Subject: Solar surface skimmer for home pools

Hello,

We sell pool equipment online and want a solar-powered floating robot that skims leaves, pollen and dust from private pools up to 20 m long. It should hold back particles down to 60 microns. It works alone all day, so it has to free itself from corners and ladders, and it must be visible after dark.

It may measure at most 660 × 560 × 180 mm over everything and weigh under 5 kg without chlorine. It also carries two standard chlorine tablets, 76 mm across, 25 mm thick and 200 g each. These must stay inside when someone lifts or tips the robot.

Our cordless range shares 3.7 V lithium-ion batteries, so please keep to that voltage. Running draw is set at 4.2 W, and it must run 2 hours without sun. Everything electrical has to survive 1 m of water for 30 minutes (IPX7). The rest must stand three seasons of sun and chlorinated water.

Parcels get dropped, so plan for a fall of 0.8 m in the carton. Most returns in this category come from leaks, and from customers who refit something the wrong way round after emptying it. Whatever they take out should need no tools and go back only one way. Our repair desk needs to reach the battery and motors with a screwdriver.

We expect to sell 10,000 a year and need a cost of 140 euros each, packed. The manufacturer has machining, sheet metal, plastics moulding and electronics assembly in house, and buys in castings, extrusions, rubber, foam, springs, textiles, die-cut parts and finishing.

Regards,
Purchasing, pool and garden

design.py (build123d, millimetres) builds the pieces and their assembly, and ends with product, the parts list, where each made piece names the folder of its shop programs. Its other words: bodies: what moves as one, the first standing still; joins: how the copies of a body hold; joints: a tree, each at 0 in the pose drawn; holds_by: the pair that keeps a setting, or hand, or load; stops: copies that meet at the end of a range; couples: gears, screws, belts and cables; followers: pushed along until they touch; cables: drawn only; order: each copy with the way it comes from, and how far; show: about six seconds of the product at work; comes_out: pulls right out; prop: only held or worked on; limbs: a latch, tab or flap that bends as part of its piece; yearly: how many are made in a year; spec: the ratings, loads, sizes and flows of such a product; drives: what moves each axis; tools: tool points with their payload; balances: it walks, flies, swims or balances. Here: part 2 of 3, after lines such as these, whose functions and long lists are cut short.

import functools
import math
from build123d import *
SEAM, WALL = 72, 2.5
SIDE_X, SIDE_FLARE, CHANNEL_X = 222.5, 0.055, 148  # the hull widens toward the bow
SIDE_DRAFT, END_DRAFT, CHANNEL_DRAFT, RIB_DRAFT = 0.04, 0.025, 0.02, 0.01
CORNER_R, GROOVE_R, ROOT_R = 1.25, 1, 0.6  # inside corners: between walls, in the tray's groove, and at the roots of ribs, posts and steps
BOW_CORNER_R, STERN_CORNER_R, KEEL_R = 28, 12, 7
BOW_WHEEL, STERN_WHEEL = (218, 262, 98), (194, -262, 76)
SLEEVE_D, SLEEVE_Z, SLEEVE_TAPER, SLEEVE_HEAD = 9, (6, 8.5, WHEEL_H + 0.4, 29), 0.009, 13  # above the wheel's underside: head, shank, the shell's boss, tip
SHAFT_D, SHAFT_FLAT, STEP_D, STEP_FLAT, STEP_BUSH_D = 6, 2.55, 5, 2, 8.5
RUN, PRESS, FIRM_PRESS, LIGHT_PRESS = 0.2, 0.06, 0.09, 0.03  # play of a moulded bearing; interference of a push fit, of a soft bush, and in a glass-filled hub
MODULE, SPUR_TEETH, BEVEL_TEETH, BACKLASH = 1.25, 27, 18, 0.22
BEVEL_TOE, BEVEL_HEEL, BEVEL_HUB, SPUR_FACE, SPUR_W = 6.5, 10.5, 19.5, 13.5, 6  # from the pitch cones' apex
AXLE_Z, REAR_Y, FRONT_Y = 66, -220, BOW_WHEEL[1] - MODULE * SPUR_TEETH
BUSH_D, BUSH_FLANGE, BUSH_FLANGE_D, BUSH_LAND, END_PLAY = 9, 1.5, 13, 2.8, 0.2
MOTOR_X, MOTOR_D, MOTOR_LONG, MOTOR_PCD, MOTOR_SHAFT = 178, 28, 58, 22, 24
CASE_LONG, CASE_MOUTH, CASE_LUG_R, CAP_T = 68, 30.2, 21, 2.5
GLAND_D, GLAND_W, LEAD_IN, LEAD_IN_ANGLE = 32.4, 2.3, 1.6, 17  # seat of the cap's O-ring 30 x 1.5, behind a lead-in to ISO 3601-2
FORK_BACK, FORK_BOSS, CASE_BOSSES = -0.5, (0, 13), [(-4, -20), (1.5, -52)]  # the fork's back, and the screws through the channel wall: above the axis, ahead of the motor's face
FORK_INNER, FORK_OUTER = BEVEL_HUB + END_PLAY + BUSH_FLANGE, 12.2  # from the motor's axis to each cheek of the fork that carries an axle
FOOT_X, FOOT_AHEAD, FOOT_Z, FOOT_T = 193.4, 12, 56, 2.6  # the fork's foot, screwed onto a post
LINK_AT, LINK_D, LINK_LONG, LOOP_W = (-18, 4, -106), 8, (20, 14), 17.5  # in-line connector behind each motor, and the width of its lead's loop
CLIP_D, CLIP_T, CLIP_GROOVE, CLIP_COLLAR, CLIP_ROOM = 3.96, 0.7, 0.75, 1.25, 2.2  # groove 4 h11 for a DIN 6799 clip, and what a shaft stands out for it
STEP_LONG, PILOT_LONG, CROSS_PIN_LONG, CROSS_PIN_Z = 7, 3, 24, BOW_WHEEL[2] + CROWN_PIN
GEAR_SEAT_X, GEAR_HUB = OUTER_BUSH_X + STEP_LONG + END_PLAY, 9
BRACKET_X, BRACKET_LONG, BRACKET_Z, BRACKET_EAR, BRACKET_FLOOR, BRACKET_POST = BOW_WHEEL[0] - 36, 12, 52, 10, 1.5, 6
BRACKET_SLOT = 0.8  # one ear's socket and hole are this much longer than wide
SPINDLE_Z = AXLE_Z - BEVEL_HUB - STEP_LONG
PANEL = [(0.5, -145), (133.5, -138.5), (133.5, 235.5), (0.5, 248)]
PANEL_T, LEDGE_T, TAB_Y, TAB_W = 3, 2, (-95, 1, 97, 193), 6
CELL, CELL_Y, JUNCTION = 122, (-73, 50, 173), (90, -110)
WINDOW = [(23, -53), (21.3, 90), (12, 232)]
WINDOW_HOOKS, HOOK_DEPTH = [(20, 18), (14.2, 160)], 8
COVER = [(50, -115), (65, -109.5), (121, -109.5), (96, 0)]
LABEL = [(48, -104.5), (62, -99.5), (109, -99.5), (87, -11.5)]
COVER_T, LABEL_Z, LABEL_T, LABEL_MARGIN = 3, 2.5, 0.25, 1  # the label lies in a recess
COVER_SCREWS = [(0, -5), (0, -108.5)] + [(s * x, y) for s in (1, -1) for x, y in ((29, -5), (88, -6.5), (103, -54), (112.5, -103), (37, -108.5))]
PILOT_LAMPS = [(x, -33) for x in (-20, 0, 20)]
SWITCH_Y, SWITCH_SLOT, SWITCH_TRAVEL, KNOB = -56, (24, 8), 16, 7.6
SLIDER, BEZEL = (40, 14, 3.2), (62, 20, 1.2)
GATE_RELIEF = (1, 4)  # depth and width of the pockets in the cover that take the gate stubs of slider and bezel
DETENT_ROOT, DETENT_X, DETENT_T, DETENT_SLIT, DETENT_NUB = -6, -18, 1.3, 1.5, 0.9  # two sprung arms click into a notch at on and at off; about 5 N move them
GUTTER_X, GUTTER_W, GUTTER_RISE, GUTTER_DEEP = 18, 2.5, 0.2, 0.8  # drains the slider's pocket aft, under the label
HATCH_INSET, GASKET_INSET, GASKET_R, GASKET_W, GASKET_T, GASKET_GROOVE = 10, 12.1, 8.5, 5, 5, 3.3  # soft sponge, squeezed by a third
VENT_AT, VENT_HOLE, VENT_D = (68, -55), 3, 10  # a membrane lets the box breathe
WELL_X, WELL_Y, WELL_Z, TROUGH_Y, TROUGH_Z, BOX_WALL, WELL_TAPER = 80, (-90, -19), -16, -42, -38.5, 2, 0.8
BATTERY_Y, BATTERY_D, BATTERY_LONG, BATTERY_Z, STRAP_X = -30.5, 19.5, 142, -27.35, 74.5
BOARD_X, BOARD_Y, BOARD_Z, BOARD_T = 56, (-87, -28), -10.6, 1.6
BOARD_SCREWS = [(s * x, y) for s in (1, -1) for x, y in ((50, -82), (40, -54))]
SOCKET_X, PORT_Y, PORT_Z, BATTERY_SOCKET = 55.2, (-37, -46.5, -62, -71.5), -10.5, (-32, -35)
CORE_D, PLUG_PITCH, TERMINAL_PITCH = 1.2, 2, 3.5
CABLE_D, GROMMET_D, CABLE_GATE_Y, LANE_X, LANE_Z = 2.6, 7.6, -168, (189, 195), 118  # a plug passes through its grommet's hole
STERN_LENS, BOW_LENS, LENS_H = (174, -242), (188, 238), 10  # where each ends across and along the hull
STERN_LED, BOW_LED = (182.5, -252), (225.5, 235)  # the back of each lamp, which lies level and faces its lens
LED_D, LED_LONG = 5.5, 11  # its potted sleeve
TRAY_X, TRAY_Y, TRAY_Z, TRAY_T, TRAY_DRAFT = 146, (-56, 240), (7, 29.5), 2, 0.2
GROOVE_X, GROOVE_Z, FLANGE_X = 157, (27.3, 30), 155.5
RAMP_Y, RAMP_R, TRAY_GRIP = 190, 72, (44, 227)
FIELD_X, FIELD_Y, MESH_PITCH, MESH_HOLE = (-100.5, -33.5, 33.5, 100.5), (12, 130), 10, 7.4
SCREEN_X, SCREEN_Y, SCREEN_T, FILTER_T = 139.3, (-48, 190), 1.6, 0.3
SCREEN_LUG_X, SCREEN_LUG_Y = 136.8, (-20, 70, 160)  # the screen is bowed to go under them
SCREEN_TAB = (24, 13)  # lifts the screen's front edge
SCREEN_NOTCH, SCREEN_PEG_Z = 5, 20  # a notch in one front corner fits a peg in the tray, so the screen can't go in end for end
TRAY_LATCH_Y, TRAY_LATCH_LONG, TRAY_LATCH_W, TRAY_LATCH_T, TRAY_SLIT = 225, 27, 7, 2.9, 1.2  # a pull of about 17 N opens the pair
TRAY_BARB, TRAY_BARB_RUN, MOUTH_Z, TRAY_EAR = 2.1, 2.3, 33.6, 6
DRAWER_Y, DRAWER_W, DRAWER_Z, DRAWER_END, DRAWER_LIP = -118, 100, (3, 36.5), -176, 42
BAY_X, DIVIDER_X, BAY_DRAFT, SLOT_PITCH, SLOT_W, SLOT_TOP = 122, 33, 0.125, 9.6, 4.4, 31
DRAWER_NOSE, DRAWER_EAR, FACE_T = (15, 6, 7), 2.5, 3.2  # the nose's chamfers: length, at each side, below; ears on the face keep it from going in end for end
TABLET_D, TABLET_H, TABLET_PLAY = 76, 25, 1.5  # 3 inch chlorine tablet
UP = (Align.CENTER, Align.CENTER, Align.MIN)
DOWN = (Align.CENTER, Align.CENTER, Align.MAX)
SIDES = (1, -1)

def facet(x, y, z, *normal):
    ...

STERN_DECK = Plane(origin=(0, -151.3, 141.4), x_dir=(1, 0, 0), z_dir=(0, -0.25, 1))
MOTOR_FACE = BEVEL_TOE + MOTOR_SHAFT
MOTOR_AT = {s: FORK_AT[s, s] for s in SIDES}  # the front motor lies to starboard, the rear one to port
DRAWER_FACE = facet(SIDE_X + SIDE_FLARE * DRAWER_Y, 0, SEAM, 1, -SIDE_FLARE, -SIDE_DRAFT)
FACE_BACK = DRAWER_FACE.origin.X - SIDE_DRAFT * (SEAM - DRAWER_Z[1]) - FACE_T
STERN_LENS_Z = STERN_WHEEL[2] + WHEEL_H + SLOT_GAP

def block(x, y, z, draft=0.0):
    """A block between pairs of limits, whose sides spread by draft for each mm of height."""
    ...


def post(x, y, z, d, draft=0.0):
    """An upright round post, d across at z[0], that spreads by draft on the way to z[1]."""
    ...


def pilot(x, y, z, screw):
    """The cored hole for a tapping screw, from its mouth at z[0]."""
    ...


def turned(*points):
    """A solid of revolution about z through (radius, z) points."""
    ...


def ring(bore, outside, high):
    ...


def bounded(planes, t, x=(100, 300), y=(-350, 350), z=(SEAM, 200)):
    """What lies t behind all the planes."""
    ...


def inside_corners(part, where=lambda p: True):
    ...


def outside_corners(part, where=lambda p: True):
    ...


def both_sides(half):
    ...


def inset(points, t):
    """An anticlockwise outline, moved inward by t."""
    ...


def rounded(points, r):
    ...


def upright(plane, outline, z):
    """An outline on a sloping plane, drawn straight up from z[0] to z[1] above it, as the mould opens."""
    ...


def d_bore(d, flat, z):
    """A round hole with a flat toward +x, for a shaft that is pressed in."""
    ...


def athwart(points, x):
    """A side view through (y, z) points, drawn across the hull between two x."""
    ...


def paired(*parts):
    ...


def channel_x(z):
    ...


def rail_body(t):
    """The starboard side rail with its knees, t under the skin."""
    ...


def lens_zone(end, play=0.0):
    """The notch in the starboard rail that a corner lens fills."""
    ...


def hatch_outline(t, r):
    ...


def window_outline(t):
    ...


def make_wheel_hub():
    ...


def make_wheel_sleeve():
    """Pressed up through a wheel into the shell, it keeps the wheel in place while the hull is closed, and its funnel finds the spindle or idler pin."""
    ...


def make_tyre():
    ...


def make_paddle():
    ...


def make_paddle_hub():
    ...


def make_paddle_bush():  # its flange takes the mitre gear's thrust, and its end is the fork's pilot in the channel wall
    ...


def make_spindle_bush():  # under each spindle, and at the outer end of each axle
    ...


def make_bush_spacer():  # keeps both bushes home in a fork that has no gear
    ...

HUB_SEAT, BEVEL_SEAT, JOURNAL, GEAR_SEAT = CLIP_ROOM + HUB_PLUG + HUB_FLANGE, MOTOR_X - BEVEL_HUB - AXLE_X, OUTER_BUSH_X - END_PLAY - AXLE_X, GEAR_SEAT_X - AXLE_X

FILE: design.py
REAR_LONG, FRONT_LONG, SPINDLE_LONG = GEAR_SEAT + CLIP_COLLAR + CLIP_T, GEAR_SEAT + GEAR_HUB + CLIP_ROOM, BOW_WHEEL[2] + SLEEVE_Z[3] - SPINDLE_Z
AXLE_FLATS = [(SHAFT_FLAT, 0, HUB_SEAT), (SHAFT_FLAT, BEVEL_SEAT, JOURNAL)]
REAR_AXLE = dict(steps=[(SHAFT_D, JOURNAL), (STEP_D, REAR_LONG)], flats=AXLE_FLATS, grooves=[CLIP_COLLAR, REAR_LONG - CLIP_COLLAR - CLIP_GROOVE])
FRONT_AXLE = dict(steps=[(SHAFT_D, JOURNAL), (STEP_D, FRONT_LONG)], flats=[*AXLE_FLATS, (STEP_FLAT, GEAR_SEAT, FRONT_LONG)], grooves=[CLIP_COLLAR, FRONT_LONG - CLIP_COLLAR - CLIP_GROOVE])
SPINDLE = dict(steps=[(STEP_D, STEP_LONG), (SHAFT_D, SPINDLE_LONG - PILOT_LONG), (STEP_D, SPINDLE_LONG)], flats=[(SHAFT_FLAT, STEP_LONG, AXLE_Z - BEVEL_TOE - SPINDLE_Z)])
SHAFT_CHAMFER, CROSS_PIN_D = 0.4, 2


def shaft(steps, flats, grooves=()):
    with BuildPart() as bar:
        for (d, z), start in zip(steps, [0] + [z for _, z in steps]):
            add(post(0, 0, (start, z), d))
        ends = bar.edges().filter_by(GeomType.CIRCLE).group_by(Axis.Z)
        chamfer(ends[0] + ends[-1], SHAFT_CHAMFER)
        add([*(block((x, 5), (-5, 5), z) for x, *z in flats), *(Pos(0, 0, z) * ring(CLIP_D, 2 * SHAFT_D, CLIP_GROOVE) for z in grooves)], mode=Mode.SUBTRACT)
    return bar.part


def make_rear_axle():
    return shaft(**REAR_AXLE)


def make_front_axle():
    return shaft(**FRONT_AXLE)


def make_spindle():
    with BuildPart() as spindle:
        add(shaft(**SPINDLE))
        with Locations((0, 0, CROSS_PIN_Z - SPINDLE_Z)):
            Cylinder(CROSS_PIN_D / 2, 8, rotation=(0, 90, 0), mode=Mode.SUBTRACT)
    return spindle.part


def flank(teeth):
    """(radius, half angle) at root, base circle, pitch circle and tip of a 20 degree involute tooth."""
    pitch, involute = MODULE * teeth / 2, lambda a: math.tan(a) - a
    base = pitch * math.cos(math.radians(20))
    half = lambda r: (math.pi * MODULE - BACKLASH) / (4 * pitch) + involute(math.radians(20)) - involute(math.acos(min(base / r, 1)))
    return [(r, half(r)) for r in (pitch - 1.25 * MODULE, base, pitch, pitch + MODULE)]


def toothed(teeth, points):
    """A gear's outline with a tooth on +x."""
    with BuildSketch() as outline:
        with BuildLine():
            for k in range(teeth):
                at = lambda i, way, n=k: (points[i][0] * math.cos(2 * math.pi * n / teeth + way * points[i][1]), points[i][0] * math.sin(2 * math.pi * n / teeth + way * points[i][1]))
                ThreePointArc(at(1, -1), at(2, -1), at(3, -1))
                Line(at(3, -1), at(3, 1))
                ThreePointArc(at(3, 1), at(2, 1), at(1, 1))
                Polyline(at(1, 1), at(0, 1), at(0, -1, k + 1), at(1, -1, k + 1))
        make_face()
    return outline.sketch


@functools.cache
def spur_teeth(z):
    with BuildPart() as wheel:
        drafted = lambda t: toothed(SPUR_TEETH, [(r - t, half - t / r) for r, half in flank(SPUR_TEETH)])
        loft([Pos(0, 0, level) * Rot(0, 0, 90) * drafted(RIB_DRAFT * (level - z[0])) for level in z], ruled=True)
    return wheel.part


@functools.cache
def bevel_teeth(heel):
    """Mitre gear teeth that run to an apex at the origin, from the toe back to heel."""
    lean, pitch = math.sqrt(0.5), MODULE * BEVEL_TEETH / 2
    rays = [(r * lean / (2 * pitch - r * lean), half / lean) for r, half in flank(BEVEL_TEETH / lean)]
    with BuildPart() as wheel:
        loft([Pos(0, 0, -d) * toothed(BEVEL_TEETH, [(d * slope, half) for slope, half in rays]) for d in (heel, BEVEL_TOE)], ruled=True)
    return wheel.part


def make_bevel_gear():
    with BuildPart() as gear:
        add(bevel_teeth(BEVEL_HEEL))
        add(post(0, 0, (-BEVEL_HEEL, 0), MODULE * BEVEL_TEETH, -0.02), mode=Mode.INTERSECT)
        add(post(0, 0, (-BEVEL_HEEL, -BEVEL_HUB), 10.6, -0.015))
        add(d_bore(SHAFT_D, SHAFT_FLAT, (-BEVEL_HUB, 0)), mode=Mode.SUBTRACT)
    return gear.part


def make_axle_gear():
    with BuildPart() as gear:
        add([spur_teeth((GEAR_HUB - SPUR_W - 1, GEAR_HUB)), post(0, 0, (GEAR_HUB - SPUR_W - 1, 0), 9.6, -0.02)])
        add(turned((4.8, GEAR_HUB - SPUR_W + 1.5), (13, GEAR_HUB - SPUR_W + 1.5), (13.2, GEAR_HUB), (4.6, GEAR_HUB)), mode=Mode.SUBTRACT)
        add(d_bore(STEP_D, STEP_FLAT, (0, GEAR_HUB)), mode=Mode.SUBTRACT)
    return gear.part


def make_cluster_gear():  # spur and mitre gear in one, turning on a fixed pin
    back, nose = BRACKET_X + BRACKET_LONG + 0.3 - BOW_WHEEL[0], -SHAFT_D / 2 - 0.3
    with BuildPart() as gear:
        add(bevel_teeth(SPUR_FACE))
        add(post(0, 0, (-SPUR_FACE, 0), 25, -0.02), mode=Mode.INTERSECT)
        add([spur_teeth((-SPUR_FACE - SPUR_W, -SPUR_FACE)), post(0, 0, (-SPUR_FACE, back), 10.4, -0.015), post(0, 0, (-BEVEL_TOE, nose), 8.8, -0.02)])
        add(turned((5.15, -SPUR_FACE - SPUR_W), (13.2, -SPUR_FACE - SPUR_W), (13, -SPUR_FACE - 2.2), (9, -SPUR_FACE - 2.2), (6.5, -11.5), (5.3, -11.5)), mode=Mode.SUBTRACT)
        bore = (SHAFT_D + RUN) / 2
        add(turned((0, back), (bore + 0.15, back), (bore, back + 6), (bore, nose - 0.4), (bore + 0.4, nose), (0, nose)), mode=Mode.SUBTRACT)
    return gear.part


def bracket_holes():
    """Each screw's hole, under it the socket that takes the top of the pontoon's post. The round one locates the bracket; the other is a slot, and only clocks it."""
    r = BRACKET_POST / 2 + 0.05
    steps = [(r + 0.3, -20), (r + 0.3, -1), (r, -0.7), (r, 0), (1.55, 0), (1.55, 2.7)]
    pin = turned((0, -20), *steps, (0, 2.7))
    with BuildPart() as slot:
        add(athwart(both_sides(steps), (-BRACKET_SLOT / 2, BRACKET_SLOT / 2)))
        with GridLocations(BRACKET_SLOT, 0, 2, 1):
            add(pin)
    return [Plane.YZ.offset(BRACKET_Z - AXLE_Z) * Pos(s * BRACKET_EAR, BRACKET_LONG / 2) * hole for s, hole in zip(SIDES, (pin, slot.part))]


def make_gear_bracket():  # holds the cluster gear's pin, which is shut in between its floor and the spindle; +x is up
    foot, r = BRACKET_Z - AXLE_Z, (SHAFT_D - PRESS) / 2
    with BuildPart() as bracket:
        add(post(0, 0, (0, BRACKET_LONG), 11, -RIB_DRAFT))
        add([block((foot + 1, -4), (-1.9, 1.9), (0, BRACKET_LONG), -RIB_DRAFT), block((foot - 1.05, foot + 2.55), (-BRACKET_EAR - 5, BRACKET_EAR + 5), (0, BRACKET_LONG), -RIB_DRAFT * 0.9)])
        seat = turned((0, 0), (1.4, 0), (1.5, BRACKET_FLOOR), (r, BRACKET_FLOOR), (r, BRACKET_LONG - 3.5), (r + 0.05, BRACKET_LONG - 0.4), (r + 0.4, BRACKET_LONG), (0, BRACKET_LONG))
        add([seat, *bracket_holes()], mode=Mode.SUBTRACT)
    return bracket.part


# ---------------------------------------------------------------- motor units

MOTOR_HOLES = [(MOTOR_PCD / 2 * math.cos(a), MOTOR_PCD / 2 * math.sin(a)) for a in (math.radians(45 + 90 * k) for k in range(4))]
BEARING_Z, SEAL_Z, NOSE_Z = WALL, WALL + 3, WALL + 7


def case_bore(t=0):
    return turned((0, t), (MOTOR_D / 2 + 0.3 + t, t), (CASE_MOUTH / 2 + t, -CASE_LONG), (0, -CASE_LONG))


def gland():
    """The O-ring's seat in the case's mouth. The lead-in opens wider than the free ring, and is rounded into the seat."""
    r = GLAND_D / 2
    with BuildPart() as seat:
        with BuildSketch(Plane.XZ) as profile:
            Polygon((0, 0), (r + LEAD_IN * math.tan(math.radians(LEAD_IN_ANGLE)), 0), (r, LEAD_IN), (r, LEAD_IN + GLAND_W), (0, LEAD_IN + GLAND_W), align=None)
            fillet(profile.vertices().sort_by_distance((r, LEAD_IN))[0], 1.5)
        revolve(axis=Axis.Z)
    return Pos(0, 0, -CASE_LONG) * seat.part


FORK_WALL = facet(MOTOR_X - channel_x(AXLE_Z) - WALL, 0, 0, 1, -CHANNEL_DRAFT, 0)  # the inside of the channel wall


def fork_bores():
    """Seats of the axle's two bushes, in line."""
    inner, outer = (BUSH_D - FIRM_PRESS) / 2, (STEP_BUSH_D - FIRM_PRESS) / 2
    return Plane.YZ * Pos(0, MOTOR_FACE) * turned((0, -25), (outer, -25), (outer, 0), (inner, 0), (inner, 40), (0, 40))


def fork():
    """Two cheeks that carry an axle on either side of its gear, so that the teeth's forces close in one moulding. +x is inboard, +y up, and z runs toward the axle."""
    tip, toe, back, low = MOTOR_FACE + 7, MOTOR_FACE + FOOT_AHEAD + 4, FORK_BACK, FOOT_Z - AXLE_Z
    sole, foot = lambda z: low + RIB_DRAFT * (z - MOTOR_FACE - FOOT_AHEAD + 3), MOTOR_X - FOOT_X

    def cheek(x, thick, way, end):
        grow = lambda z: RIB_DRAFT * (MOTOR_FACE - 6 - z)
        return [(x - way * grow(back), back), (x + way * (thick + grow(back)), back), (x + way * (thick + grow(end)), end), (x - way * grow(end), end)]

    with BuildPart() as part:
        with BuildSketch(Plane.XZ):
            Polygon(*cheek(FORK_INNER, 3, 1, tip), align=None)
            Polygon(*cheek(-FORK_OUTER, 3.6, -1, toe)[::-1], align=None)
            Polygon((-FORK_OUTER - 1, back), (FORK_INNER + 1, back), (FORK_INNER + 1, WALL), (-FORK_OUTER - 1, WALL), align=None)
        extrude(amount=12, both=True)
        for y in ((sole(back) - 1, sole(back) + 2.4), (8.4, 12)):  # flanges stiffen the inner cheek
            add(block((12, FORK_INNER + 1), y, (back, tip - 12), -RIB_DRAFT) & bounded([facet(12, 0, WALL, -1, 0, 0.4)], 0, x=(0, 30), y=(-15, 15), z=(back, tip)))
        add(block((foot - 3.7, -FORK_OUTER - 1), (sole(back) - 1, low + FOOT_T + 0.45), (back, toe), -RIB_DRAFT))
        add(athwart([(sole(back), back), (11, back), (10.7, tip - 12), (7.2, tip), (low + FOOT_T, tip + 0.5), (low + FOOT_T - 0.09, toe), (sole(toe), toe)], (-30, 30)), mode=Mode.INTERSECT)
        add([Plane.YZ * post(*spot, (FORK_INNER + 1, 33), d, -0.015) for spot, d in (((0, MOTOR_FACE), 13.6), (FORK_BOSS, 6.8))])
        split(bisect_by=FORK_WALL, keep=Keep.BOTTOM)
        add([fork_bores(), Plane.YZ * pilot(*FORK_BOSS, (28, FORK_INNER - 1), 2.9)], mode=Mode.SUBTRACT)
        add(block((foot - 1.55, foot + 1.55), (low - 2, low + FOOT_T + 1), (MOTOR_FACE + FOOT_AHEAD - 1.55, toe), RIB_DRAFT), mode=Mode.SUBTRACT)  # the foot's screw slot
    return part.part


def make_axle_carrier():  # the fork alone, for the two axles that have no motor
    with BuildPart() as carrier:
        add(fork())
        mirror(about=Plane.YZ, mode=Mode.REPLACE)
    return carrier.part


def make_motor_case():
    with BuildPart() as case:
        add([case_bore(2), post(0, 0, (1, WALL), MOTOR_D + 4.4), post(0, 0, (WALL, NOSE_Z), 14.8, -0.015), post(0, 0, (-CASE_LONG, LEAD_IN + 5 - CASE_LONG), 36.5, -0.02), fork()])
        add([post(0, s * CASE_LUG_R, (-CASE_LONG, 9 - CASE_LONG), 6.6, -0.02) for s in SIDES])
        add([Plane.YZ * post(up, back, (10, 33), 6.8, -0.015) for up, back in CASE_BOSSES])
        split(bisect_by=FORK_WALL, keep=Keep.BOTTOM)
        add([Plane.YZ * pilot(up, back, (28, 18), 2.9) for up, back in CASE_BOSSES], mode=Mode.SUBTRACT)
        add([case_bore(), gland()], mode=Mode.SUBTRACT)  # room for the motor, seat of the O-ring
        add(turned((0, -1), (4.2, -1), (4.3, BEARING_Z), (4.98, BEARING_Z), (4.98, SEAL_Z), (5.42, SEAL_Z), (5.46, NOSE_Z - 0.4), (5.9, NOSE_Z), (0, NOSE_Z)), mode=Mode.SUBTRACT)
        add([post(x, y, (-1, WALL + 1), 3.2) for x, y in MOTOR_HOLES], mode=Mode.SUBTRACT)
        add([pilot(0, s * CASE_LUG_R, (-CASE_LONG, 10 - CASE_LONG), 2.9) for s in SIDES], mode=Mode.SUBTRACT)
    return case.part


def make_motor_cap():
    with BuildPart() as cap:
        with BuildSketch():
            Circle(18.25)
            SlotCenterToCenter(2 * CASE_LUG_R, 7, rotation=90)
        extrude(amount=-CAP_T)
        collar, floor, tip = GLAND_D / 2 - 0.2, LEAD_IN + GLAND_W, LEAD_IN + 5  # the collar pushes the greased O-ring past the case's lead-in; beyond the ring the spigot runs clear
        add(turned((13.2, 0), (collar + 0.1, 0), (collar, LEAD_IN), (15.02, LEAD_IN), (15, floor - 0.4), (14.75, floor), (14.4, tip), (13.3, tip)))
        add([post(0, 0, (-CAP_T, 0), GROMMET_D), *(post(0, s * CASE_LUG_R, (-CAP_T, 0), 3.1) for s in SIDES)], mode=Mode.SUBTRACT)
    return cap.part


def make_gearmotor():
    with BuildPart() as motor:
        add(turned((0, -MOTOR_LONG), (13.3, -MOTOR_LONG), (13.8, 0.5 - MOTOR_LONG), (13.8, -27), (MOTOR_D / 2, -27), (MOTOR_D / 2, -0.5), (MOTOR_D / 2 - 0.5, 0), (3.05, 0), (3.05, -10), (0, -10)))
        add([block((s * TERMINAL_PITCH / 2 - 0.25, s * TERMINAL_PITCH / 2 + 0.25), (-1.5, 1.5), (-MOTOR_LONG - 3, -MOTOR_LONG)) for s in SIDES])  # terminals
        add([post(x, y, (-7, 0), 3) for x, y in MOTOR_HOLES], mode=Mode.SUBTRACT)
    return motor.part


def make_gearmotor_shaft():
    with BuildPart() as output:
        add(Pos(0, 0, -9.9) * shaft([(SHAFT_D, MOTOR_SHAFT + 9.9)], [(SHAFT_FLAT, MOTOR_FACE - BEVEL_HUB + 9.9, MOTOR_SHAFT + 10)]))
    return output.part


def make_bearing_inner():
    return ring(SHAFT_D, 7.6, 3)


def make_bearing_outer():
    return ring(7.7, 10, 3)


def make_lip_seal():
    return turned((4.2, 0.2), (5.5, 0), (5.5, 4), (4.7, 4), (4.7, 1.4), (3.9, 1.4), (3.6, 3.2), (2.9, 2.8), (3.2, 0.6))


def make_o_ring():
    with BuildPart() as seal:
        Torus(15.75, 0.75)
    return seal.part


def make_grommet():
    """It stands a tenth proud of its hole, and grips each core in a bore of its own."""
    r = GROMMET_D / 2
    with BuildPart() as grommet:
        add(turned((0, -1.2), (r + 0.8, -1.2), (r + 0.8, 0), (r + 0.4, 0), (r + 0.4, 3.6), (r - 0.5, 4.4), (0, 4.4)))
        add([post(s * PLUG_PITCH / 2, 0, (-1.2, 4.4), CORE_D - 0.1) for s in SIDES], mode=Mode.SUBTRACT)
    return grommet.part


def make_motor_socket():
    """The half of the in-line connector that is moulded onto the motor's lead, with a keyway in its mouth."""
    with BuildPart() as half:
        add(turned((0, 0), (2.5, 0), (LINK_D / 2, -4), (LINK_D / 2, -LINK_LONG[0]), (3.3, -LINK_LONG[0]), (2.8, 0.5 - LINK_LONG[0]), (2.8, 8 - LINK_LONG[0]), (0, 8 - LINK_LONG[0])))
        add(block((-0.6, 0.6), (2, 3.3), (-LINK_LONG[0], 8 - LINK_LONG[0])), mode=Mode.SUBTRACT)
    return half.part


def make_motor_plug():
    with BuildPart() as half:
        add(turned((0, -LINK_LONG[1]), (2.5, -LINK_LONG[1]), (3.6, 4 - LINK_LONG[1]), (3.6, 0), (2.82, 0), (2.82, 7), (2.3, 7.5), (0, 7.5)))
        add(block((-0.5, 0.5), (2, 3.2), (0, 6)))
    return half.part


# ---------------------------------------------------------------- deck fittings and lamps

def panel(side):
    with BuildPart() as laminate:
        with BuildSketch():
            Polygon(*PANEL, align=None)
        extrude(amount=-PANEL_T)
        middle = (PANEL[0][0] + PANEL[1][0]) / 2
        with BuildSketch() as cells:  # three cell fields stand out in the face film, with gaps for their bus bars
            with Locations(*((middle, y) for y in CELL_Y)):
                Rectangle(CELL, CELL - 2)
            chamfer(cells.vertices(), 12)
            with Locations((middle - CELL / 4, CELL_Y[1]), (middle + CELL / 4, CELL_Y[1])):
                Rectangle(2, 4 * CELL, mode=Mode.SUBTRACT)
        extrude(amount=0.15)
        with Locations((*JUNCTION, -PANEL_T)):  # potted junction box
            Box(20, 24, 7, align=DOWN)
        if side < 0:
            mirror(about=Plane.YZ, mode=Mode.REPLACE)
    return laminate.part


def make_starboard_panel():
    return panel(1)


def make_port_panel():
    return panel(-1)


def make_panel_clip():
    """Drawn lying on its side: +x toward the panel, +y up."""
    with BuildPart() as clip:
        with BuildSketch():
            Polygon((-4, 0.05), (-2.8, 0.05), (-2.8, -2), (-1.65, -2.6), (-1.65, -11.6), (-0.9, -11.6), (0.3, -9.7), (0.3, -9.1), (-0.45, -9.1),
                    (-0.45, 0.05), (2.6, 0.05), (2.6, 1.2), (2.2, 1.6), (-3.6, 1.6), (-4, 1.2), align=None)
        extrude(amount=TAB_W / 2, both=True)
    return clip.part


def make_window():
    with BuildPart() as window:
        extrude(window_outline(0), 2.5, dir=(0, 0, 1))
        fillet(window.edges().group_by(Axis.Z)[-1], 1.4)
        for x, y in WINDOW_HOOKS:
            with BuildSketch(Plane.XZ.offset(-y)):
                Polygon((x - 1.5, 0), (x - 1.3, -HOOK_DEPTH - 3), (x - 0.5, -HOOK_DEPTH - 3), (x + 0.5, -HOOK_DEPTH - 0.7), (x + 0.5, -HOOK_DEPTH - 0.05), (x - 0.1, -HOOK_DEPTH - 0.05), (x - 0.1, 0), align=None)
                mirror(about=Plane.YZ)
            extrude(amount=8, both=True)
        add([block((-3, 3), y, (-WALL, 0), 0.02) for y in ((WINDOW[0][1] + 3, WINDOW[0][1] + 4.5), (WINDOW[2][1] - 4.3, WINDOW[2][1] - 2.8))])  # locate it in the opening
    return window.part


def lens(end, side):
    z, led = (SEAM, BOW_LED) if end == "bow" else (STERN_LENS_Z, STERN_LED)
    room = [(150, 220), (231.6, 220), (235.6, 282.4), (150, 282.4)] if end == "bow" else [(150, -271.3), (200.6, -271.3), (203.6, -220), (150, -220)]
    with BuildPart() as lamp:
        add(rail_body(0))
        add(lens_zone(end, 0.1), mode=Mode.INTERSECT)
        split(bisect_by=Plane.XY.offset(z))
        split(bisect_by=Plane.YZ.offset((BOW_LENS if end == "bow" else STERN_LENS)[0] - 1.8))  # a land for the gate
        with BuildSketch(Plane.XY.offset(z + LENS_H + 1)) as hollow:
            Polygon(*room, align=None)
            fillet(hollow.vertices().sort_by_distance(room[2] if end == "bow" else room[1])[0], BOW_CORNER_R - WALL if end == "bow" else 9)
        extrude(amount=-LENS_H - 2, taper=1, mode=Mode.SUBTRACT)
        if end == "stern":  # flutes spread the light
            skins = [section(rail_body(0), Plane.XY.offset(h), mode=Mode.PRIVATE).face().outer_wire() for h in (z, z + LENS_H)]
            path = Wire([e for e in skins[0].edges() if e.center().Y < STERN_LENS[1] and e.center().X > STERN_LENS[0]] + [max(skins[0].edges(), key=lambda e: e.center().X * (e.length > 200))])
            for foot in (path @ (k * 3 / path.length) for k in range(int(path.length / 3) + 1)):
                if foot.X > STERN_LENS[0] + 2.5 and foot.Y < STERN_LENS[1] - 1.5:
                    with Locations(Plane(origin=foot, z_dir=skins[1].closest_points(Vertex(foot))[0] - foot)):
                        Box(1.2, 1.2, 3 * LENS_H, rotation=(0, 0, 45), mode=Mode.SUBTRACT)
        way, half = 1 if end == "bow" else -1, LED_D / 2 + 1.5  # the lamp's cradle, on a shelf from the lens
        across, along = (led[0] - half, led[0] + half), sorted((led[1] + way * 4, led[1] + way * 10))
        shelf = ((across[0], 233.8), along) if end == "bow" else (across, (-272.2, along[1]))
        add([block(*shelf, (z, z + 1.8), -0.02), block(across, along, (z, z + LENS_H / 2 - 0.3), -0.02)])
        add(Plane.XZ * post(led[0], z + LENS_H / 2, (-along[1] - 1, 1 - along[0]), LED_D + 0.04), mode=Mode.SUBTRACT)
        if side < 0:
            mirror(about=Plane.YZ, mode=Mode.REPLACE)
    return lamp.part


def make_starboard_stern_lens():
    return lens("stern", 1)


def make_port_stern_lens():
    return lens("stern", -1)


def make_starboard_bow_lens():
    return lens("bow", 1)


def make_port_bow_lens():
    return lens("bow", -1)


def make_corner_lamp():
    """Legs and joints are potted in the sleeve, and only the insulated cores come out of its back."""
    with BuildPart() as led:
        add([post(0, 0, (0, LED_LONG), LED_D), post(0, 0, (LED_LONG, LED_LONG + 4), 3)])
        fillet(led.edges().sort_by(Axis.Z)[-1], 1.4)
    return led.part


# ---------------------------------------------------------------- control cover and electronics

SLIDER_Z = LABEL_Z - BEZEL[2] - 0.1 - SLIDER[2]


def slider_pocket(t=0):
    x, y = (SLIDER[0] + SWITCH_TRAVEL) / 2 + t, SLIDER[1] / 2 + 0.2 + 1.5 * t
    deep, half = GATE_RELIEF[0], GATE_RELIEF[1] / 2 + t
    with BuildPart() as pocket:
        add(block((-x, x), (SWITCH_Y - y, SWITCH_Y + y), (SLIDER_Z - t, LABEL_Z), RIB_DRAFT))
        add(block((x - 1, x + deep), (SWITCH_Y - half, SWITCH_Y + half), (SLIDER_Z - t, LABEL_Z), RIB_DRAFT))
    return pocket.part


def gutter(t=0):
    """It rises more gently than the deck falls, and comes out at the label's aft edge."""
    start, end, floor = SWITCH_Y - SLIDER[1] / 2, LABEL[0][1] - LABEL_MARGIN + 0.2, LABEL_Z - GUTTER_DEEP
    with BuildPart() as trough:
        add(block((GUTTER_X - GUTTER_W / 2 - t, GUTTER_X + GUTTER_W / 2 + t), (end, start), (SLIDER_Z - t, LABEL_Z), RIB_DRAFT))
        add(athwart([(start + 1, SLIDER_Z - t), (start - 1, SLIDER_Z - t), (start - 1 - (floor - SLIDER_Z) / GUTTER_RISE, floor - t), (end - 1, floor - t), (end - 1, COVER_T), (start + 1, COVER_T)], (0, 40)), mode=Mode.INTERSECT)
    return trough.part


def nub(x, s, grow=0.0):
    """The outline of a detent's nub on the side s of the slider, or of its notch."""
    y = SLIDER[1] / 2
    return [(x + u + math.copysign(grow, u), s * (y + v)) for u, v in ((1.15, -0.1), (0.15, DETENT_NUB + grow), (-0.15, DETENT_NUB + grow), (-1.15, -0.1))[::s]]


def make_cover():
    with BuildPart() as cover:
        extrude(rounded(both_sides(COVER), 2), COVER_T, dir=(0, 0, 1))
        chamfer(cover.edges().group_by(Axis.Z)[-1], 0.5)
        extrude(Pos(0, 0, LABEL_Z) * rounded(inset(both_sides(LABEL), -LABEL_MARGIN), 3 + LABEL_MARGIN), 1, dir=(0, 0, 1), mode=Mode.SUBTRACT)
        add([slider_pocket(1.5), gutter(1.5)])  # closed below, so that no water gets in
        add([block((3 - WELL_X, WELL_X - 3), (y - 0.75, y + 0.75), (0, -5), 0.02) for y in (WELL_Y[0] + 1.3, WELL_Y[1] - 1.3)])  # ribs beside the gasket, which also locate the cover
        add([slider_pocket(), gutter()], mode=Mode.SUBTRACT)
        with BuildSketch(Plane.XY.offset(SLIDER_Z)), Locations((0, SWITCH_Y)):
            for end in SIDES:
                for s in SIDES:
                    Polygon(*nub(end * SWITCH_TRAVEL / 2 + DETENT_X, s, 0.03), align=None)
        extrude(amount=SLIDER[2] + 1, mode=Mode.SUBTRACT)
        with Locations((0, SWITCH_Y, LABEL_Z)):
            Box(BEZEL[0] + 0.2, BEZEL[1] + 0.2, BEZEL[2], align=DOWN, mode=Mode.SUBTRACT)
        with Locations(((BEZEL[0] + 0.2 + GATE_RELIEF[0]) / 2, SWITCH_Y, LABEL_Z)):
            Box(*GATE_RELIEF, BEZEL[2], align=DOWN, mode=Mode.SUBTRACT)
        with Locations(*((x, y, COVER_T) for x, y in COVER_SCREWS)):
            CounterBoreHole(1.6, 3.7, 0.6)
        with Locations(*((x, y, COVER_T) for x, y in PILOT_LAMPS)):
            Hole(2.28)
    return cover.part


LABEL_WINDOW_D = 5.4


def make_label():
    with BuildPart() as label:
        with BuildSketch():
            add(rounded(both_sides(LABEL), 3))
            with Locations(*PILOT_LAMPS):
                Circle(LABEL_WINDOW_D / 2, mode=Mode.SUBTRACT)
            with Locations((0, SWITCH_Y)):
                RectangleRounded(SWITCH_SLOT[0] + 1, SWITCH_SLOT[1] + 1, 1, mode=Mode.SUBTRACT)
        extrude(amount=LABEL_T)
    return label.part


def make_light_pipe():
    foot = BOARD_Z + BOARD_T + 2
    return turned((0, foot), (1.5, foot), (1.65, -1), (3.5, -1), (3.5, 0), (2.25, 0), (2.22, LABEL_Z + LABEL_T), (0, LABEL_Z + LABEL_T))


def make_switch_bezel():
    with BuildPart() as bezel:
        with BuildSketch():
            RectangleRounded(*BEZEL[:2], 1)
            RectangleRounded(*SWITCH_SLOT, 0.5, mode=Mode.SUBTRACT)
        extrude(amount=BEZEL[2])
    return bezel.part


MAGNET_X, MAGNET_D, MAGNET_T, REED_LEAD = 10, 8, 2, 4.5  # ferrite, which doesn't rust; when on, it stands over one end of the reed switch


def under_arms():
    """The detent's arms stand clear of the pocket's floor."""
    return [block((-SLIDER[0], DETENT_ROOT + 1), (s * (SLIDER[1] / 2 - DETENT_T - DETENT_SLIT / 2), s * SLIDER[1]), (0, 0.3)) for s in SIDES]


def make_slider():
    long, wide, high = SLIDER
    with BuildPart() as slider:
        add(block((-long / 2, long / 2), (-wide / 2, wide / 2), (0, high), -RIB_DRAFT))
        add(block((-KNOB / 2, KNOB / 2), (-KNOB / 2, KNOB / 2), (high, high + 6), -0.08))
        chamfer(slider.edges().group_by(Axis.Z)[-1], 0.8)
        add([block((-2, 2), (-2, 2), (0, high + 4), -0.06), post(MAGNET_X, 0, (0, MAGNET_T), MAGNET_D + 0.2)], mode=Mode.SUBTRACT)
        for s in SIDES:
            slit = s * (wide / 2 - DETENT_T - DETENT_SLIT)  # the arm ends short of the slider, which takes the end stop
            add([block((-long, x), (slit, s * y), (0, high), RIB_DRAFT) for x, y in ((DETENT_ROOT, wide / 2 - DETENT_T), (0.6 - long / 2, wide))], mode=Mode.SUBTRACT)
            with BuildSketch():
                Polygon(*nub(DETENT_X, s), align=None)
            extrude(amount=high - 0.2)
        add(under_arms(), mode=Mode.SUBTRACT)
    return slider.part


def make_magnet():
    return post(0, 0, (0, MAGNET_T), MAGNET_D)


def hatch_band(outer, inner, z):
    """A band round the hatch, between two insets from the cover's edge."""
    radius = lambda t: GASKET_R + GASKET_INSET - t
    with BuildPart() as band:
        extrude(Pos(0, 0, z[0]) * (hatch_outline(outer, radius(outer)) - hatch_outline(inner, radius(inner))), z[1] - z[0], dir=(0, 0, 1))
    return band.part


def gasket_groove(t=0):
    return hatch_band(GASKET_INSET - 0.1 - t, GASKET_INSET + GASKET_W + 0.1 + t, (-GASKET_GROOVE - 1.5 * t, -0.2))


def make_gasket():  # closed-cell EPDM sponge; it pushes on the cover with 0.3 N a mm
    return hatch_band(GASKET_INSET, GASKET_INSET + GASKET_W, (0, GASKET_T))


def make_vent():
    return post(0, 0, (0, 0.3), VENT_D)


def box_well(t=0):
    """The well for the board, with the deeper trough for the battery in front."""
    rim, lean, r = -0.2, math.tan(math.radians(WELL_TAPER)), BOX_WALL / 2
    stations = [(WELL_Y[0], rim + t, 1), (WELL_Y[0], WELL_Z, 1), (TROUGH_Y, WELL_Z, 1), (TROUGH_Y, TROUGH_Z, 1), (WELL_Y[1], TROUGH_Z, -1), (WELL_Y[1], rim + t, -1)]
    points = [(y + way * (lean * (rim - z + t) - t), z - t) for y, z, way in stations]
    with BuildPart() as well:
        with BuildSketch(Plane.YZ) as profile:
            Polygon(*points, align=None)
            for k in (1, 2, 3, 4):
                fillet(profile.vertices().sort_by_distance(points[k])[0], r + BOX_WALL - t if k == 2 else r + t + 0.5)
        extrude(amount=WELL_X + 5, both=True)
        for s in SIDES:
            split(bisect_by=facet(s * (WELL_X + t), 0, rim, s, 0, -lean), keep=Keep.BOTTOM)
        fillet(outside_corners(well.part, lambda p: p.Z < rim - 1), r + t)
    return well.part


def cable_ports(side):
    return [Plane.YZ * post(y, PORT_Z, (side * (WELL_X - 1), side * 140), GROMMET_D) for y in PORT_Y]

def make_electronics_box():
    with BuildPart() as box:
        extrude(Pos(0, 0, -WALL) * rounded(inset(both_sides(COVER), 0.3), 3), 2, dir=(0, 0, -1))  # flange under the deck
        extrude(Pos(0, 0, -0.2) * hatch_outline(HATCH_INSET + 0.8, 7), WALL, dir=(0, 0, -1))  # land that rises through the hatch
        extrude(Pos(0, 0, -3.2) * hatch_outline(HATCH_INSET + 3, 6), 3, dir=(0, 0, -1), mode=Mode.SUBTRACT)
        add([gasket_groove(1.2), box_well(BOX_WALL), *(post(x, y, (-WALL, -13), 6.4, -0.015) for x, y in COVER_SCREWS)])
        add(box_well(), mode=Mode.SUBTRACT)
        add([gasket_groove(), post(*VENT_AT, (WELL_Z - BOX_WALL, WELL_Z), VENT_HOLE)], mode=Mode.SUBTRACT)
        add([post(x, y, (BOARD_Z, WELL_Z - 1), 5, 0.02) for x, y in BOARD_SCREWS])
        add([post(s * STRAP_X, BATTERY_Y, (BATTERY_Z + BATTERY_D / 2, TROUGH_Z - 1), 5.8, RIB_DRAFT) for s in SIDES])
        # Inside corners, level by level: round the well, under the flange, in the gasket's groove and at the posts' feet
        for z, r in ((-3.2, BOX_WALL / 2), (-GASKET_GROOVE - 1.8, BOX_WALL / 2), (-WALL - 2, BOX_WALL / 4), (-GASKET_GROOVE, ROOT_R), (WELL_Z, ROOT_R)):
            fillet(inside_corners(box.part, lambda p: abs(p.Z - z) < 0.01), r)
        add([pilot(x, y, (0, -11.5), 2.9) for x, y in COVER_SCREWS], mode=Mode.SUBTRACT)
        add([pilot(x, y, (BOARD_Z, WELL_Z - 0.3), 2.2) for x, y in BOARD_SCREWS], mode=Mode.SUBTRACT)
        add([pilot(s * STRAP_X, BATTERY_Y, (BATTERY_Z + BATTERY_D / 2, TROUGH_Z), 2.9) for s in SIDES], mode=Mode.SUBTRACT)
        add([*cable_ports(1), *cable_ports(-1)], mode=Mode.SUBTRACT)
    return box.part


def make_battery():
    with BuildPart() as pack:
        with BuildSketch(Plane.YZ):
            RectangleRounded(BATTERY_D, BATTERY_D, 7)
        extrude(amount=BATTERY_LONG / 2, both=True)
    return pack.part


BATTERY_PAD = (120, 14, 2)


def make_battery_pad():
    with BuildPart() as pad:
        with BuildSketch():
            RectangleRounded(*BATTERY_PAD[:2], 2)
        extrude(amount=BATTERY_PAD[2])
    return pad.part


def make_battery_strap():
    with BuildPart() as strap:
        with BuildSketch():
            SlotCenterToCenter(2 * STRAP_X, 8)
            with Locations((STRAP_X, 0), (-STRAP_X, 0)):
                Circle(1.55, mode=Mode.SUBTRACT)
        extrude(amount=WALL)
        add(block((4.5 - STRAP_X, STRAP_X - 4.5), (-1, 1), (WALL, WALL + 3), -0.02))
    return strap.part


BOARD_HOLE = 2.4


def make_board():
    with BuildPart() as board:
        with BuildSketch():
            with Locations((0, sum(BOARD_Y) / 2)):
                Rectangle(2 * BOARD_X, BOARD_Y[1] - BOARD_Y[0])
            with Locations(*BOARD_SCREWS):
                Circle(BOARD_HOLE / 2, mode=Mode.SUBTRACT)
        extrude(amount=BOARD_T)
    return board.part


def socket(poles):
    """JST PH side-entry socket, its mouth at x = 0."""
    with BuildPart() as housing:
        add(block((-6, 0), (-poles - 1.95, poles + 1.95), (0, 5.5)))
        add([block((-4.8, 0), (-poles - 0.5, poles + 0.5), (0.9, 4.6)), block((-4.8, 0), (-0.6, 0.6), (4, 5.5))], mode=Mode.SUBTRACT)
    return housing.part


def plug(poles):
    """JST PH plug with its key, as it sits in the socket."""
    with BuildPart() as housing:
        add([block((-4.8, 0), (-poles - 0.52, poles + 0.52), (0.9, 4.6)), block((-4.8, 0), (-0.5, 0.5), (4, 5.2)), block((0, 2), (-poles - 0.9, poles + 0.9), (0.5, 5))])
    return housing.part


# ---------------------------------------------------------------- debris tray and tablet drawer

def tray_body(t):
    low, top = TRAY_Z[0] + t, TRAY_Z[1] + (1 if t else 0)
    with BuildPart() as body:
        with BuildSketch(Plane.YZ):
            with BuildLine():
                ramp = JernArc((RAMP_Y, low), (1, 0), RAMP_R - t, 60)
                Polyline(ramp @ 1, (TRAY_Y[0] + t - TRAY_DRAFT * ((ramp @ 1).Y - TRAY_Z[1]), (ramp @ 1).Y), (TRAY_Y[0] + t + TRAY_DRAFT * (TRAY_Z[1] - low), low), (RAMP_Y, low))
            make_face()
        extrude(amount=160, both=True)
        add(bounded([facet(s * TRAY_X, 0, TRAY_Z[1], s, 0, -TRAY_DRAFT) for s in SIDES], t, x=(-160, 160), y=(-99, TRAY_Y[1] + t), z=(0, top)), mode=Mode.INTERSECT)
    return body.part


FIELDS = [(x, y) for x in FIELD_X for y in FIELD_Y]
MESH_FIELD = (6 * MESH_PITCH + 1, 11 * MESH_PITCH + 1)


@functools.cache
def mesh_field(thick):
    """One field of diamond holes, 0.2 thinner on each side than the frame round it."""
    half, step = MESH_HOLE / 2, MESH_PITCH / 2
    spots = [(i * step, j * step) for i in range(-5, 6) for j in range(-10, 11) if (i + j) % 2]
    holes = [Wire.make_polygon([(u + half, v), (u, v - half), (u - half, v), (u, v + half)]) for u, v in spots]
    with BuildPart() as field:
        extrude(Pos(0, 0, 0.2) * Face(Wire.make_rect(*MESH_FIELD), holes), thick - 0.4, dir=(0, 0, 1))
    return field.part


def perforated(frame, z, thick):
    with BuildPart() as sheet:
        add(frame)
        with Locations(*((x, y, z) for x, y in FIELDS)):
            Box(*MESH_FIELD, thick, align=UP, mode=Mode.SUBTRACT)
            add(mesh_field(thick))
    return sheet.part


SCREEN_Z = TRAY_Z[0] + TRAY_T + FILTER_T


def lug_windows():
    """Under each lug that holds the screen down."""
    return paired(*(block((SCREEN_LUG_X - 0.1, SCREEN_LUG_X + 3.6), (y - 7.2, y + 7.2), (0, SCREEN_Z + SCREEN_T + 0.1)) for y in SCREEN_LUG_Y))


def tray_frame():
    arm, root, top, y = FLANGE_X - TRAY_LATCH_W, TRAY_LATCH_Y - TRAY_LATCH_LONG, TRAY_Z[1], TRAY_LATCH_Y
    with BuildPart() as tray:
        add(tray_body(0))
        add(tray_body(TRAY_T), mode=Mode.SUBTRACT)
        with BuildSketch(Plane.XY.offset(top - TRAY_T)):  # side flanges
            Polygon((TRAY_X - 1, TRAY_Y[0]), (FLANGE_X - 4, TRAY_Y[0]), (FLANGE_X, TRAY_Y[0] + 12), (FLANGE_X, TRAY_Y[1]), (TRAY_X - 1, TRAY_Y[1]), align=None)
            mirror(about=Plane.YZ)
        extrude(amount=TRAY_T)
        # A latch in each flange bends downward, so side play doesn't change its grip; ears at the bow end are too deep for the grooves
        add(paired(block((TRAY_X - 1, FLANGE_X), (root - 4, y + 3.5), (top - TRAY_T, top - TRAY_LATCH_T), 0.02)))
        add(paired(athwart([(y - 6, top), (y + TRAY_BARB_RUN, top), (y, top + TRAY_BARB), (y - 1, top + TRAY_BARB)], (arm + 1, FLANGE_X))))
        add(paired(block((arm - TRAY_SLIT, arm), (root, y + 5), (top - 4, top)), block((arm - TRAY_SLIT, FLANGE_X), (y + 3, y + 5), (top - 4, top))), mode=Mode.SUBTRACT)
        add(paired(block((TRAY_X + 1, FLANGE_X), (TRAY_Y[1] - TRAY_T, TRAY_Y[1]), (top - TRAY_T, top - TRAY_EAR), 0.02)))
        for y in SCREEN_LUG_Y:
            with BuildSketch(Plane.XZ.offset(-y)):
                z = SCREEN_Z + SCREEN_T + 0.1
                Polygon((SCREEN_LUG_X, z), (SCREEN_LUG_X + 3.9, z), (SCREEN_LUG_X + 4.5, z + 4), (SCREEN_LUG_X, z + 0.6), align=None)
                mirror(about=Plane.YZ)
            extrude(amount=7, both=True)
        add(lug_windows(), mode=Mode.SUBTRACT)
        for y, way, long, high in zip(SCREEN_Y, (-1, 1), (3.2, 2), (3, 0.6)):  # stops behind and in front of the screen
            add(paired(block((32, 96), (y + way * 0.5, y + way * long), (TRAY_Z[0] + 1, SCREEN_Z + SCREEN_T + high), -0.02)))
        x, y = SCREEN_X - SCREEN_NOTCH + 0.7, SCREEN_Y[1] - SCREEN_NOTCH + 1
        add(block((x, TRAY_X), (y, y + 1.6), (TRAY_Z[0], SCREEN_PEG_Z), -0.02) & tray_body(TRAY_T / 2))  # the peg in the screen's notch
        x, y = TRAY_GRIP
        grip = [block((-x, x), (y - 1.6, y), (TRAY_Z[0], 26), 0.015), *paired(block((x - 1.6, x), (y - 14, y), (TRAY_Z[0], 26), 0.015))]
        add([g - tray_body(TRAY_T / 2) for g in grip])
    return tray.part


@functools.cache
def make_tray():
    return perforated(tray_frame(), TRAY_Z[0], TRAY_T)


FILTER = both_sides([(SCREEN_X + 0.2, SCREEN_Y[0] - 0.3), (SCREEN_X + 0.2, SCREEN_Y[1] + 0.3)])


def screen_notch():
    x, y = SCREEN_X - SCREEN_NOTCH, SCREEN_Y[1] - SCREEN_NOTCH
    return upright(Plane.XY, rounded([(x, y), (x + 9, y), (x + 9, y + 9), (x, y + 9)], 1), (-1, SCREEN_T + 1))


def make_filter():  # polyester mesh of 50 microns, moulded into the screen's underside
    with BuildPart() as cloth:
        with BuildSketch():
            add(rounded(FILTER, 2))
        extrude(amount=FILTER_T)
        add(screen_notch(), mode=Mode.SUBTRACT)
    return cloth.part


@functools.cache
def make_screen():
    with BuildPart() as frame:
        add(block((-SCREEN_X, SCREEN_X), SCREEN_Y, (0, SCREEN_T)))
        add(block((-0.7, 0.7), (SCREEN_Y[1] - 1 - SCREEN_TAB[0], SCREEN_Y[1] - 1), (SCREEN_T, SCREEN_T + SCREEN_TAB[1]), -RIB_DRAFT))
        add(screen_notch(), mode=Mode.SUBTRACT)
    return perforated(frame.part, 0, SCREEN_T)


DRAWER_LATCH_X, DRAWER_LATCH_LONG, DRAWER_LATCH_T, DRAWER_LATCH_H, DRAWER_SLIT, DRAWER_BARB = CHANNEL_X - 1.6, 38, 2.9, 24, 3.4, 2.3  # a pull of about 27 N opens the pair
DRAWER_LATCH_ROOT, DRAWER_LATCH_TIP = DRAWER_LATCH_X + DRAWER_LATCH_LONG, DRAWER_LATCH_X - 7
HOLLOW_X, HOLLOW_Y = (BAY_X + 2.6, DRAWER_LATCH_ROOT + 2.6, FACE_BACK), DRAWER_W / 2 - 2.3  # under the end blocks
LATCH_RECESS, NOSE_X, TABLET_X = DRAWER_W / 2 - DRAWER_LATCH_T - DRAWER_SLIT, DRAWER_END + DRAWER_NOSE[0], (BAY_X + DIVIDER_X) / 2


def bay(t, floor=True):
    """The tablet well, t inside its outer faces."""
    with BuildPart() as well:
        for z in (DRAWER_Z[0] + t if floor else 0, DRAWER_Z[1]):
            with BuildSketch(Plane.XY.offset(z)):
                Rectangle(2 * (BAY_X + 2 - t - 0.015 * (DRAWER_Z[1] - z)), DRAWER_W - 2 * (t + BAY_DRAFT * (DRAWER_Z[1] - z)))
        loft(ruled=True)
    return well.part


def bay_slots():  # they run out through the edge of the floor
    with BuildPart() as slots:
        with GridLocations(SLOT_PITCH, 0, 24, 1):
            add(block((-SLOT_W / 2, SLOT_W / 2), (-DRAWER_W, DRAWER_W), (SLOT_TOP, 1), -RIB_DRAFT))
        add(bay(2, floor=False), mode=Mode.SUBTRACT)
    return slots.part


def drawer_nose(t=0):
    """The chamfered end that finds the port pontoon's pocket; with t, the hollow under it."""
    half, (low, top) = DRAWER_W / 2, DRAWER_Z
    plan = [(NOSE_X, -half), (NOSE_X, half), (DRAWER_END, half - DRAWER_NOSE[1]), (DRAWER_END, DRAWER_NOSE[1] - half)]
    with BuildPart() as nose:
        for z in (top - 2, low - 1) if t else (top, low):
            with BuildSketch(Plane.XY.offset(z)):
                Polygon(*inset(plan, t + RIB_DRAFT * (top - z) * (-1 if t else 1)), align=None)
        loft(ruled=True)
    return nose.part


@functools.cache
def make_drawer():
    half, (low, top), x, root = DRAWER_W / 2, DRAWER_Z, DRAWER_LATCH_X, DRAWER_LATCH_ROOT
    recess, under, arm = LATCH_RECESS, (top - 2, low - 1), DRAWER_W / 2 - DRAWER_LATCH_T
    behind_face = bounded([facet(FACE_BACK, 0, top, 1, -SIDE_FLARE, RIB_DRAFT)], 0, z=(0, 40))
    with BuildPart() as drawer:
        add(bay(0))
        add([bay(2), bay_slots()], mode=Mode.SUBTRACT)
        add(paired(block((DIVIDER_X + 0.2, DIVIDER_X + 2), (-half, half), (low + 1, top - 6), -RIB_DRAFT) & bay(1)))
        for ends in ((DIVIDER_X + 1, TABLET_X - TABLET_D / 2 - TABLET_PLAY), (TABLET_X + TABLET_D / 2 + TABLET_PLAY, BAY_X + 1)):  # ribs keep the tablets from sliding
            add(paired(block(ends, (-0.8, 0.8), (low + 1, top - 12), -RIB_DRAFT)))
        for ends in ((BAY_X + 1, 230), (NOSE_X - 0.7, -BAY_X - 1)):  # end blocks, hollow from below
            add(block(ends, (-half, half), (top, low), RIB_DRAFT) - bay(1))
        add([drawer_nose(), block((200, 230), (-half - DRAWER_EAR, half + DRAWER_EAR), (top, low), RIB_DRAFT) - behind_face])
        split(bisect_by=DRAWER_FACE, keep=Keep.BOTTOM)
        split(bisect_by=facet(NOSE_X, 0, low, DRAWER_NOSE[2], 0, DRAWER_NOSE[0]))
        add([block((HOLLOW_X[1], 230), (-HOLLOW_Y, HOLLOW_Y), under, -RIB_DRAFT) & behind_face, block((HOLLOW_X[0], root + 8), (2.6 - recess, recess - 2.6), under, -RIB_DRAFT),
             block((NOSE_X + 0.5, -HOLLOW_X[0]), (-HOLLOW_Y, HOLLOW_Y), under, -RIB_DRAFT), drawer_nose(2.1)], mode=Mode.SUBTRACT)
        for s in SIDES:  # the wall steps in behind two latches, which click behind the pontoon's channel wall
            add(block((HOLLOW_X[0], root), (s * recess, s * (half + 1)), under, -RIB_DRAFT), mode=Mode.SUBTRACT)
            add(block((DRAWER_LATCH_TIP - 2, root), (s * recess, s * (half + 1)), (top - 2, top)), mode=Mode.SUBTRACT)
            add(block((DRAWER_LATCH_TIP, root + 1), (s * arm, s * half), (top, top - DRAWER_LATCH_H), RIB_DRAFT))
            with BuildSketch(Plane.XY.offset(top)):
                barb = ((DRAWER_LATCH_TIP, -0.5), (x + DRAWER_BARB + 0.5, -0.5), (x, DRAWER_BARB), (x - 1, DRAWER_BARB), (DRAWER_LATCH_TIP, -0.1))
                Polygon(*((u, s * (half + v)) for u, v in barb[::s]), align=None)
            extrude(amount=-3)
    return drawer.part


# Foam in the drawer's end blocks carries the tablets
DRAWER_FLOAT_T, FOAM_GRIP, FINGER_POCKET = 30, 0.7, (20, 60, 22)
PORT_FLOAT = inset([(NOSE_X + 0.5, -HOLLOW_Y), (-HOLLOW_X[0], -HOLLOW_Y), (-HOLLOW_X[0], HOLLOW_Y), (NOSE_X + 0.5, HOLLOW_Y)], -FOAM_GRIP)
STARBOARD_FLOAT = inset([point for s in (-1, 1) for point in [
    (HOLLOW_X[0], s * (LATCH_RECESS - 2.6)), (HOLLOW_X[1], s * (LATCH_RECESS - 2.6)), (HOLLOW_X[1], s * HOLLOW_Y), (HOLLOW_X[2] + SIDE_FLARE * s * HOLLOW_Y, s * HOLLOW_Y)][::-s]], -FOAM_GRIP)


def finger_pocket(t=0):
    """From below, behind the drawer's face: the drawer is pulled out by it."""
    (long, wide, deep), x = FINGER_POCKET, HOLLOW_X[2] - 7
    return block((x - long - t, x + t), (-wide / 2 - t, wide / 2 + t), (-DRAWER_FLOAT_T, deep + t - DRAWER_FLOAT_T), -0.02)


def make_starboard_drawer_float():
    with BuildPart() as foam:
        extrude(Pos(0, 0, -DRAWER_FLOAT_T) * rounded(inset(STARBOARD_FLOAT, -0.3), 1.5), DRAWER_FLOAT_T, dir=(0, 0, 1), taper=1.7)  # the taper leads it in
        add(finger_pocket(), mode=Mode.SUBTRACT)
    return foam.part


def make_port_drawer_float():
    with BuildPart() as foam:
        with BuildSketch():
            Polygon(*PORT_FLOAT, align=None)
        extrude(amount=-DRAWER_FLOAT_T)
    return foam.part


def make_tablet():
    with BuildPart() as tablet:
        Cylinder(TABLET_D / 2, TABLET_H, align=UP)
        chamfer(tablet.edges().filter_by(GeomType.CIRCLE), 2)
    return tablet.part


# ---------------------------------------------------------------- standard parts

def pan_screw(d, long, head, high, point):
    """A pan head screw with a six-lobe recess, its shank toward -z."""
    with BuildPart() as screw:
        add(turned((0, -long), (d * (0.1 if point else 0.38), -long), (d / 2, (point or 0.36) - long), (d / 2, 0), (head / 2, 0), (head / 2, high * 0.5), (head * 0.33, high), (0, high)))
        with BuildSketch(Plane.XY.offset(high)):
            Polygon(*(tuple(Vector(d * (0.33 if k % 2 else 0.48), 0).rotate(Axis.Z, 30 * k))[:2] for k in range(12)), align=None)
        extrude(amount=-high * 0.6, mode=Mode.SUBTRACT)
    return screw.part


def tapping_screw(d, long):
    return pan_screw(d, long, 1.9 * d, 0.83 * d, 0.8 * d)


def dowel(d, long):
    with BuildPart() as pin:
        Cylinder(d / 2, long, align=UP)
        chamfer(pin.edges().filter_by(GeomType.CIRCLE), d / 10)
    return pin.part


def make_axle_clip():
    with BuildPart() as clip:
        add(ring(4, 9, CLIP_T))
        add(block((-5, 0), (-1.67, 1.67), (0, CLIP_T)), mode=Mode.SUBTRACT)
    return clip.part


def spring_pin(d, long):
    with BuildPart() as pin:
        add(turned((0.3 * d, 0), (0.43 * d, 0), ((d + PRESS) / 2, 0.4), ((d + PRESS) / 2, long - 0.4), (0.43 * d, long), (0.3 * d, long)))
        add(block((-0.1, 0.1), (0, d), (0, long)), mode=Mode.SUBTRACT)
    return pin.part


# ---------------------------------------------------------------- places

def across(side, x, y, inward=False):
    """On an axis across the hull: local z points outboard, local x up."""
    return Plane(origin=(side * x, y, AXLE_Z), x_dir=(0, 0, 1), z_dir=(-side if inward else side, 0, 0)).location


def upon(side, spot, z, down=False):
    """On an upright axis: local x points to the bow."""
    return Plane(origin=(side * spot[0], spot[1], z), x_dir=(0, 1, 0), z_dir=(0, 0, -1 if down else 1)).location


def aft(x, y, z, turn=0):
    """On the stern deck."""
    return STERN_DECK.location * Location((x, y, z), (0, 0, turn))


def in_motor(side, x, y, z, flip=0):
    return MOTOR_AT[side].location * Location((x, y, z), (flip, 0, 0))


HERE, BOARD_TOP, PLUG_Z = Location(), BOARD_Z + BOARD_T, BOARD_Z + BOARD_T + 2.75
PADDLE_ENDS = [(s, y) for y in (FRONT_Y, REAR_Y) for s in SIDES]
CORNERS = [(s, spot) for spot in (BOW_WHEEL, STERN_WHEEL) for s in SIDES]
SOCKETS = [aft(s * SOCKET_X, y, BOARD_TOP, 90 - 90 * s) for s in SIDES for y in PORT_Y]
LAMPS = [(*BOW_LED, SEAM + LENS_H / 2), (*STERN_LED, STERN_LENS_Z + LENS_H / 2)]
PORT_FACE = WELL_X + BOX_WALL + math.tan(math.radians(WELL_TAPER)) * PORT_Z

if __name__ == "__main__":
    hub, tyre, sleeve, paddle, paddle_hub, paddle_bush, spindle_bush = make_wheel_hub(), make_tyre(), make_wheel_sleeve(), make_paddle(), make_paddle_hub(), make_paddle_bush(), make_spindle_bush()
    front_axle, rear_axle, spindle, bracket = make_front_axle(), make_rear_axle(), make_spindle(), make_gear_bracket()
    bevel, axle_gear, cluster, axle_clip, spacer = make_bevel_gear(), make_axle_gear(), make_cluster_gear(), make_axle_clip(), make_bush_spacer()
    case, carrier, cap, gearmotor, output, motor_socket, motor_plug = make_motor_case(), make_axle_carrier(), make_motor_cap(), make_gearmotor(), make_gearmotor_shaft(), make_motor_socket(), make_motor_plug()
    inner, outer, lip_seal, o_ring, grommet = make_bearing_inner(), make_bearing_outer(), make_lip_seal(), make_o_ring(), make_grommet()
    clip, lamp, light_pipe, tablet, lead_socket, lead_plug = make_panel_clip(), make_corner_lamp(), make_light_pipe(), make_tablet(), socket(2), plug(2)
    hull_screw, lug_screw, long_screw, short_screw, board_screw = (tapping_screw(*size) for size in ((3.5, 16), (3.5, 9.5), (2.9, 13), (2.9, 9.5), (2.2, 6.5)))
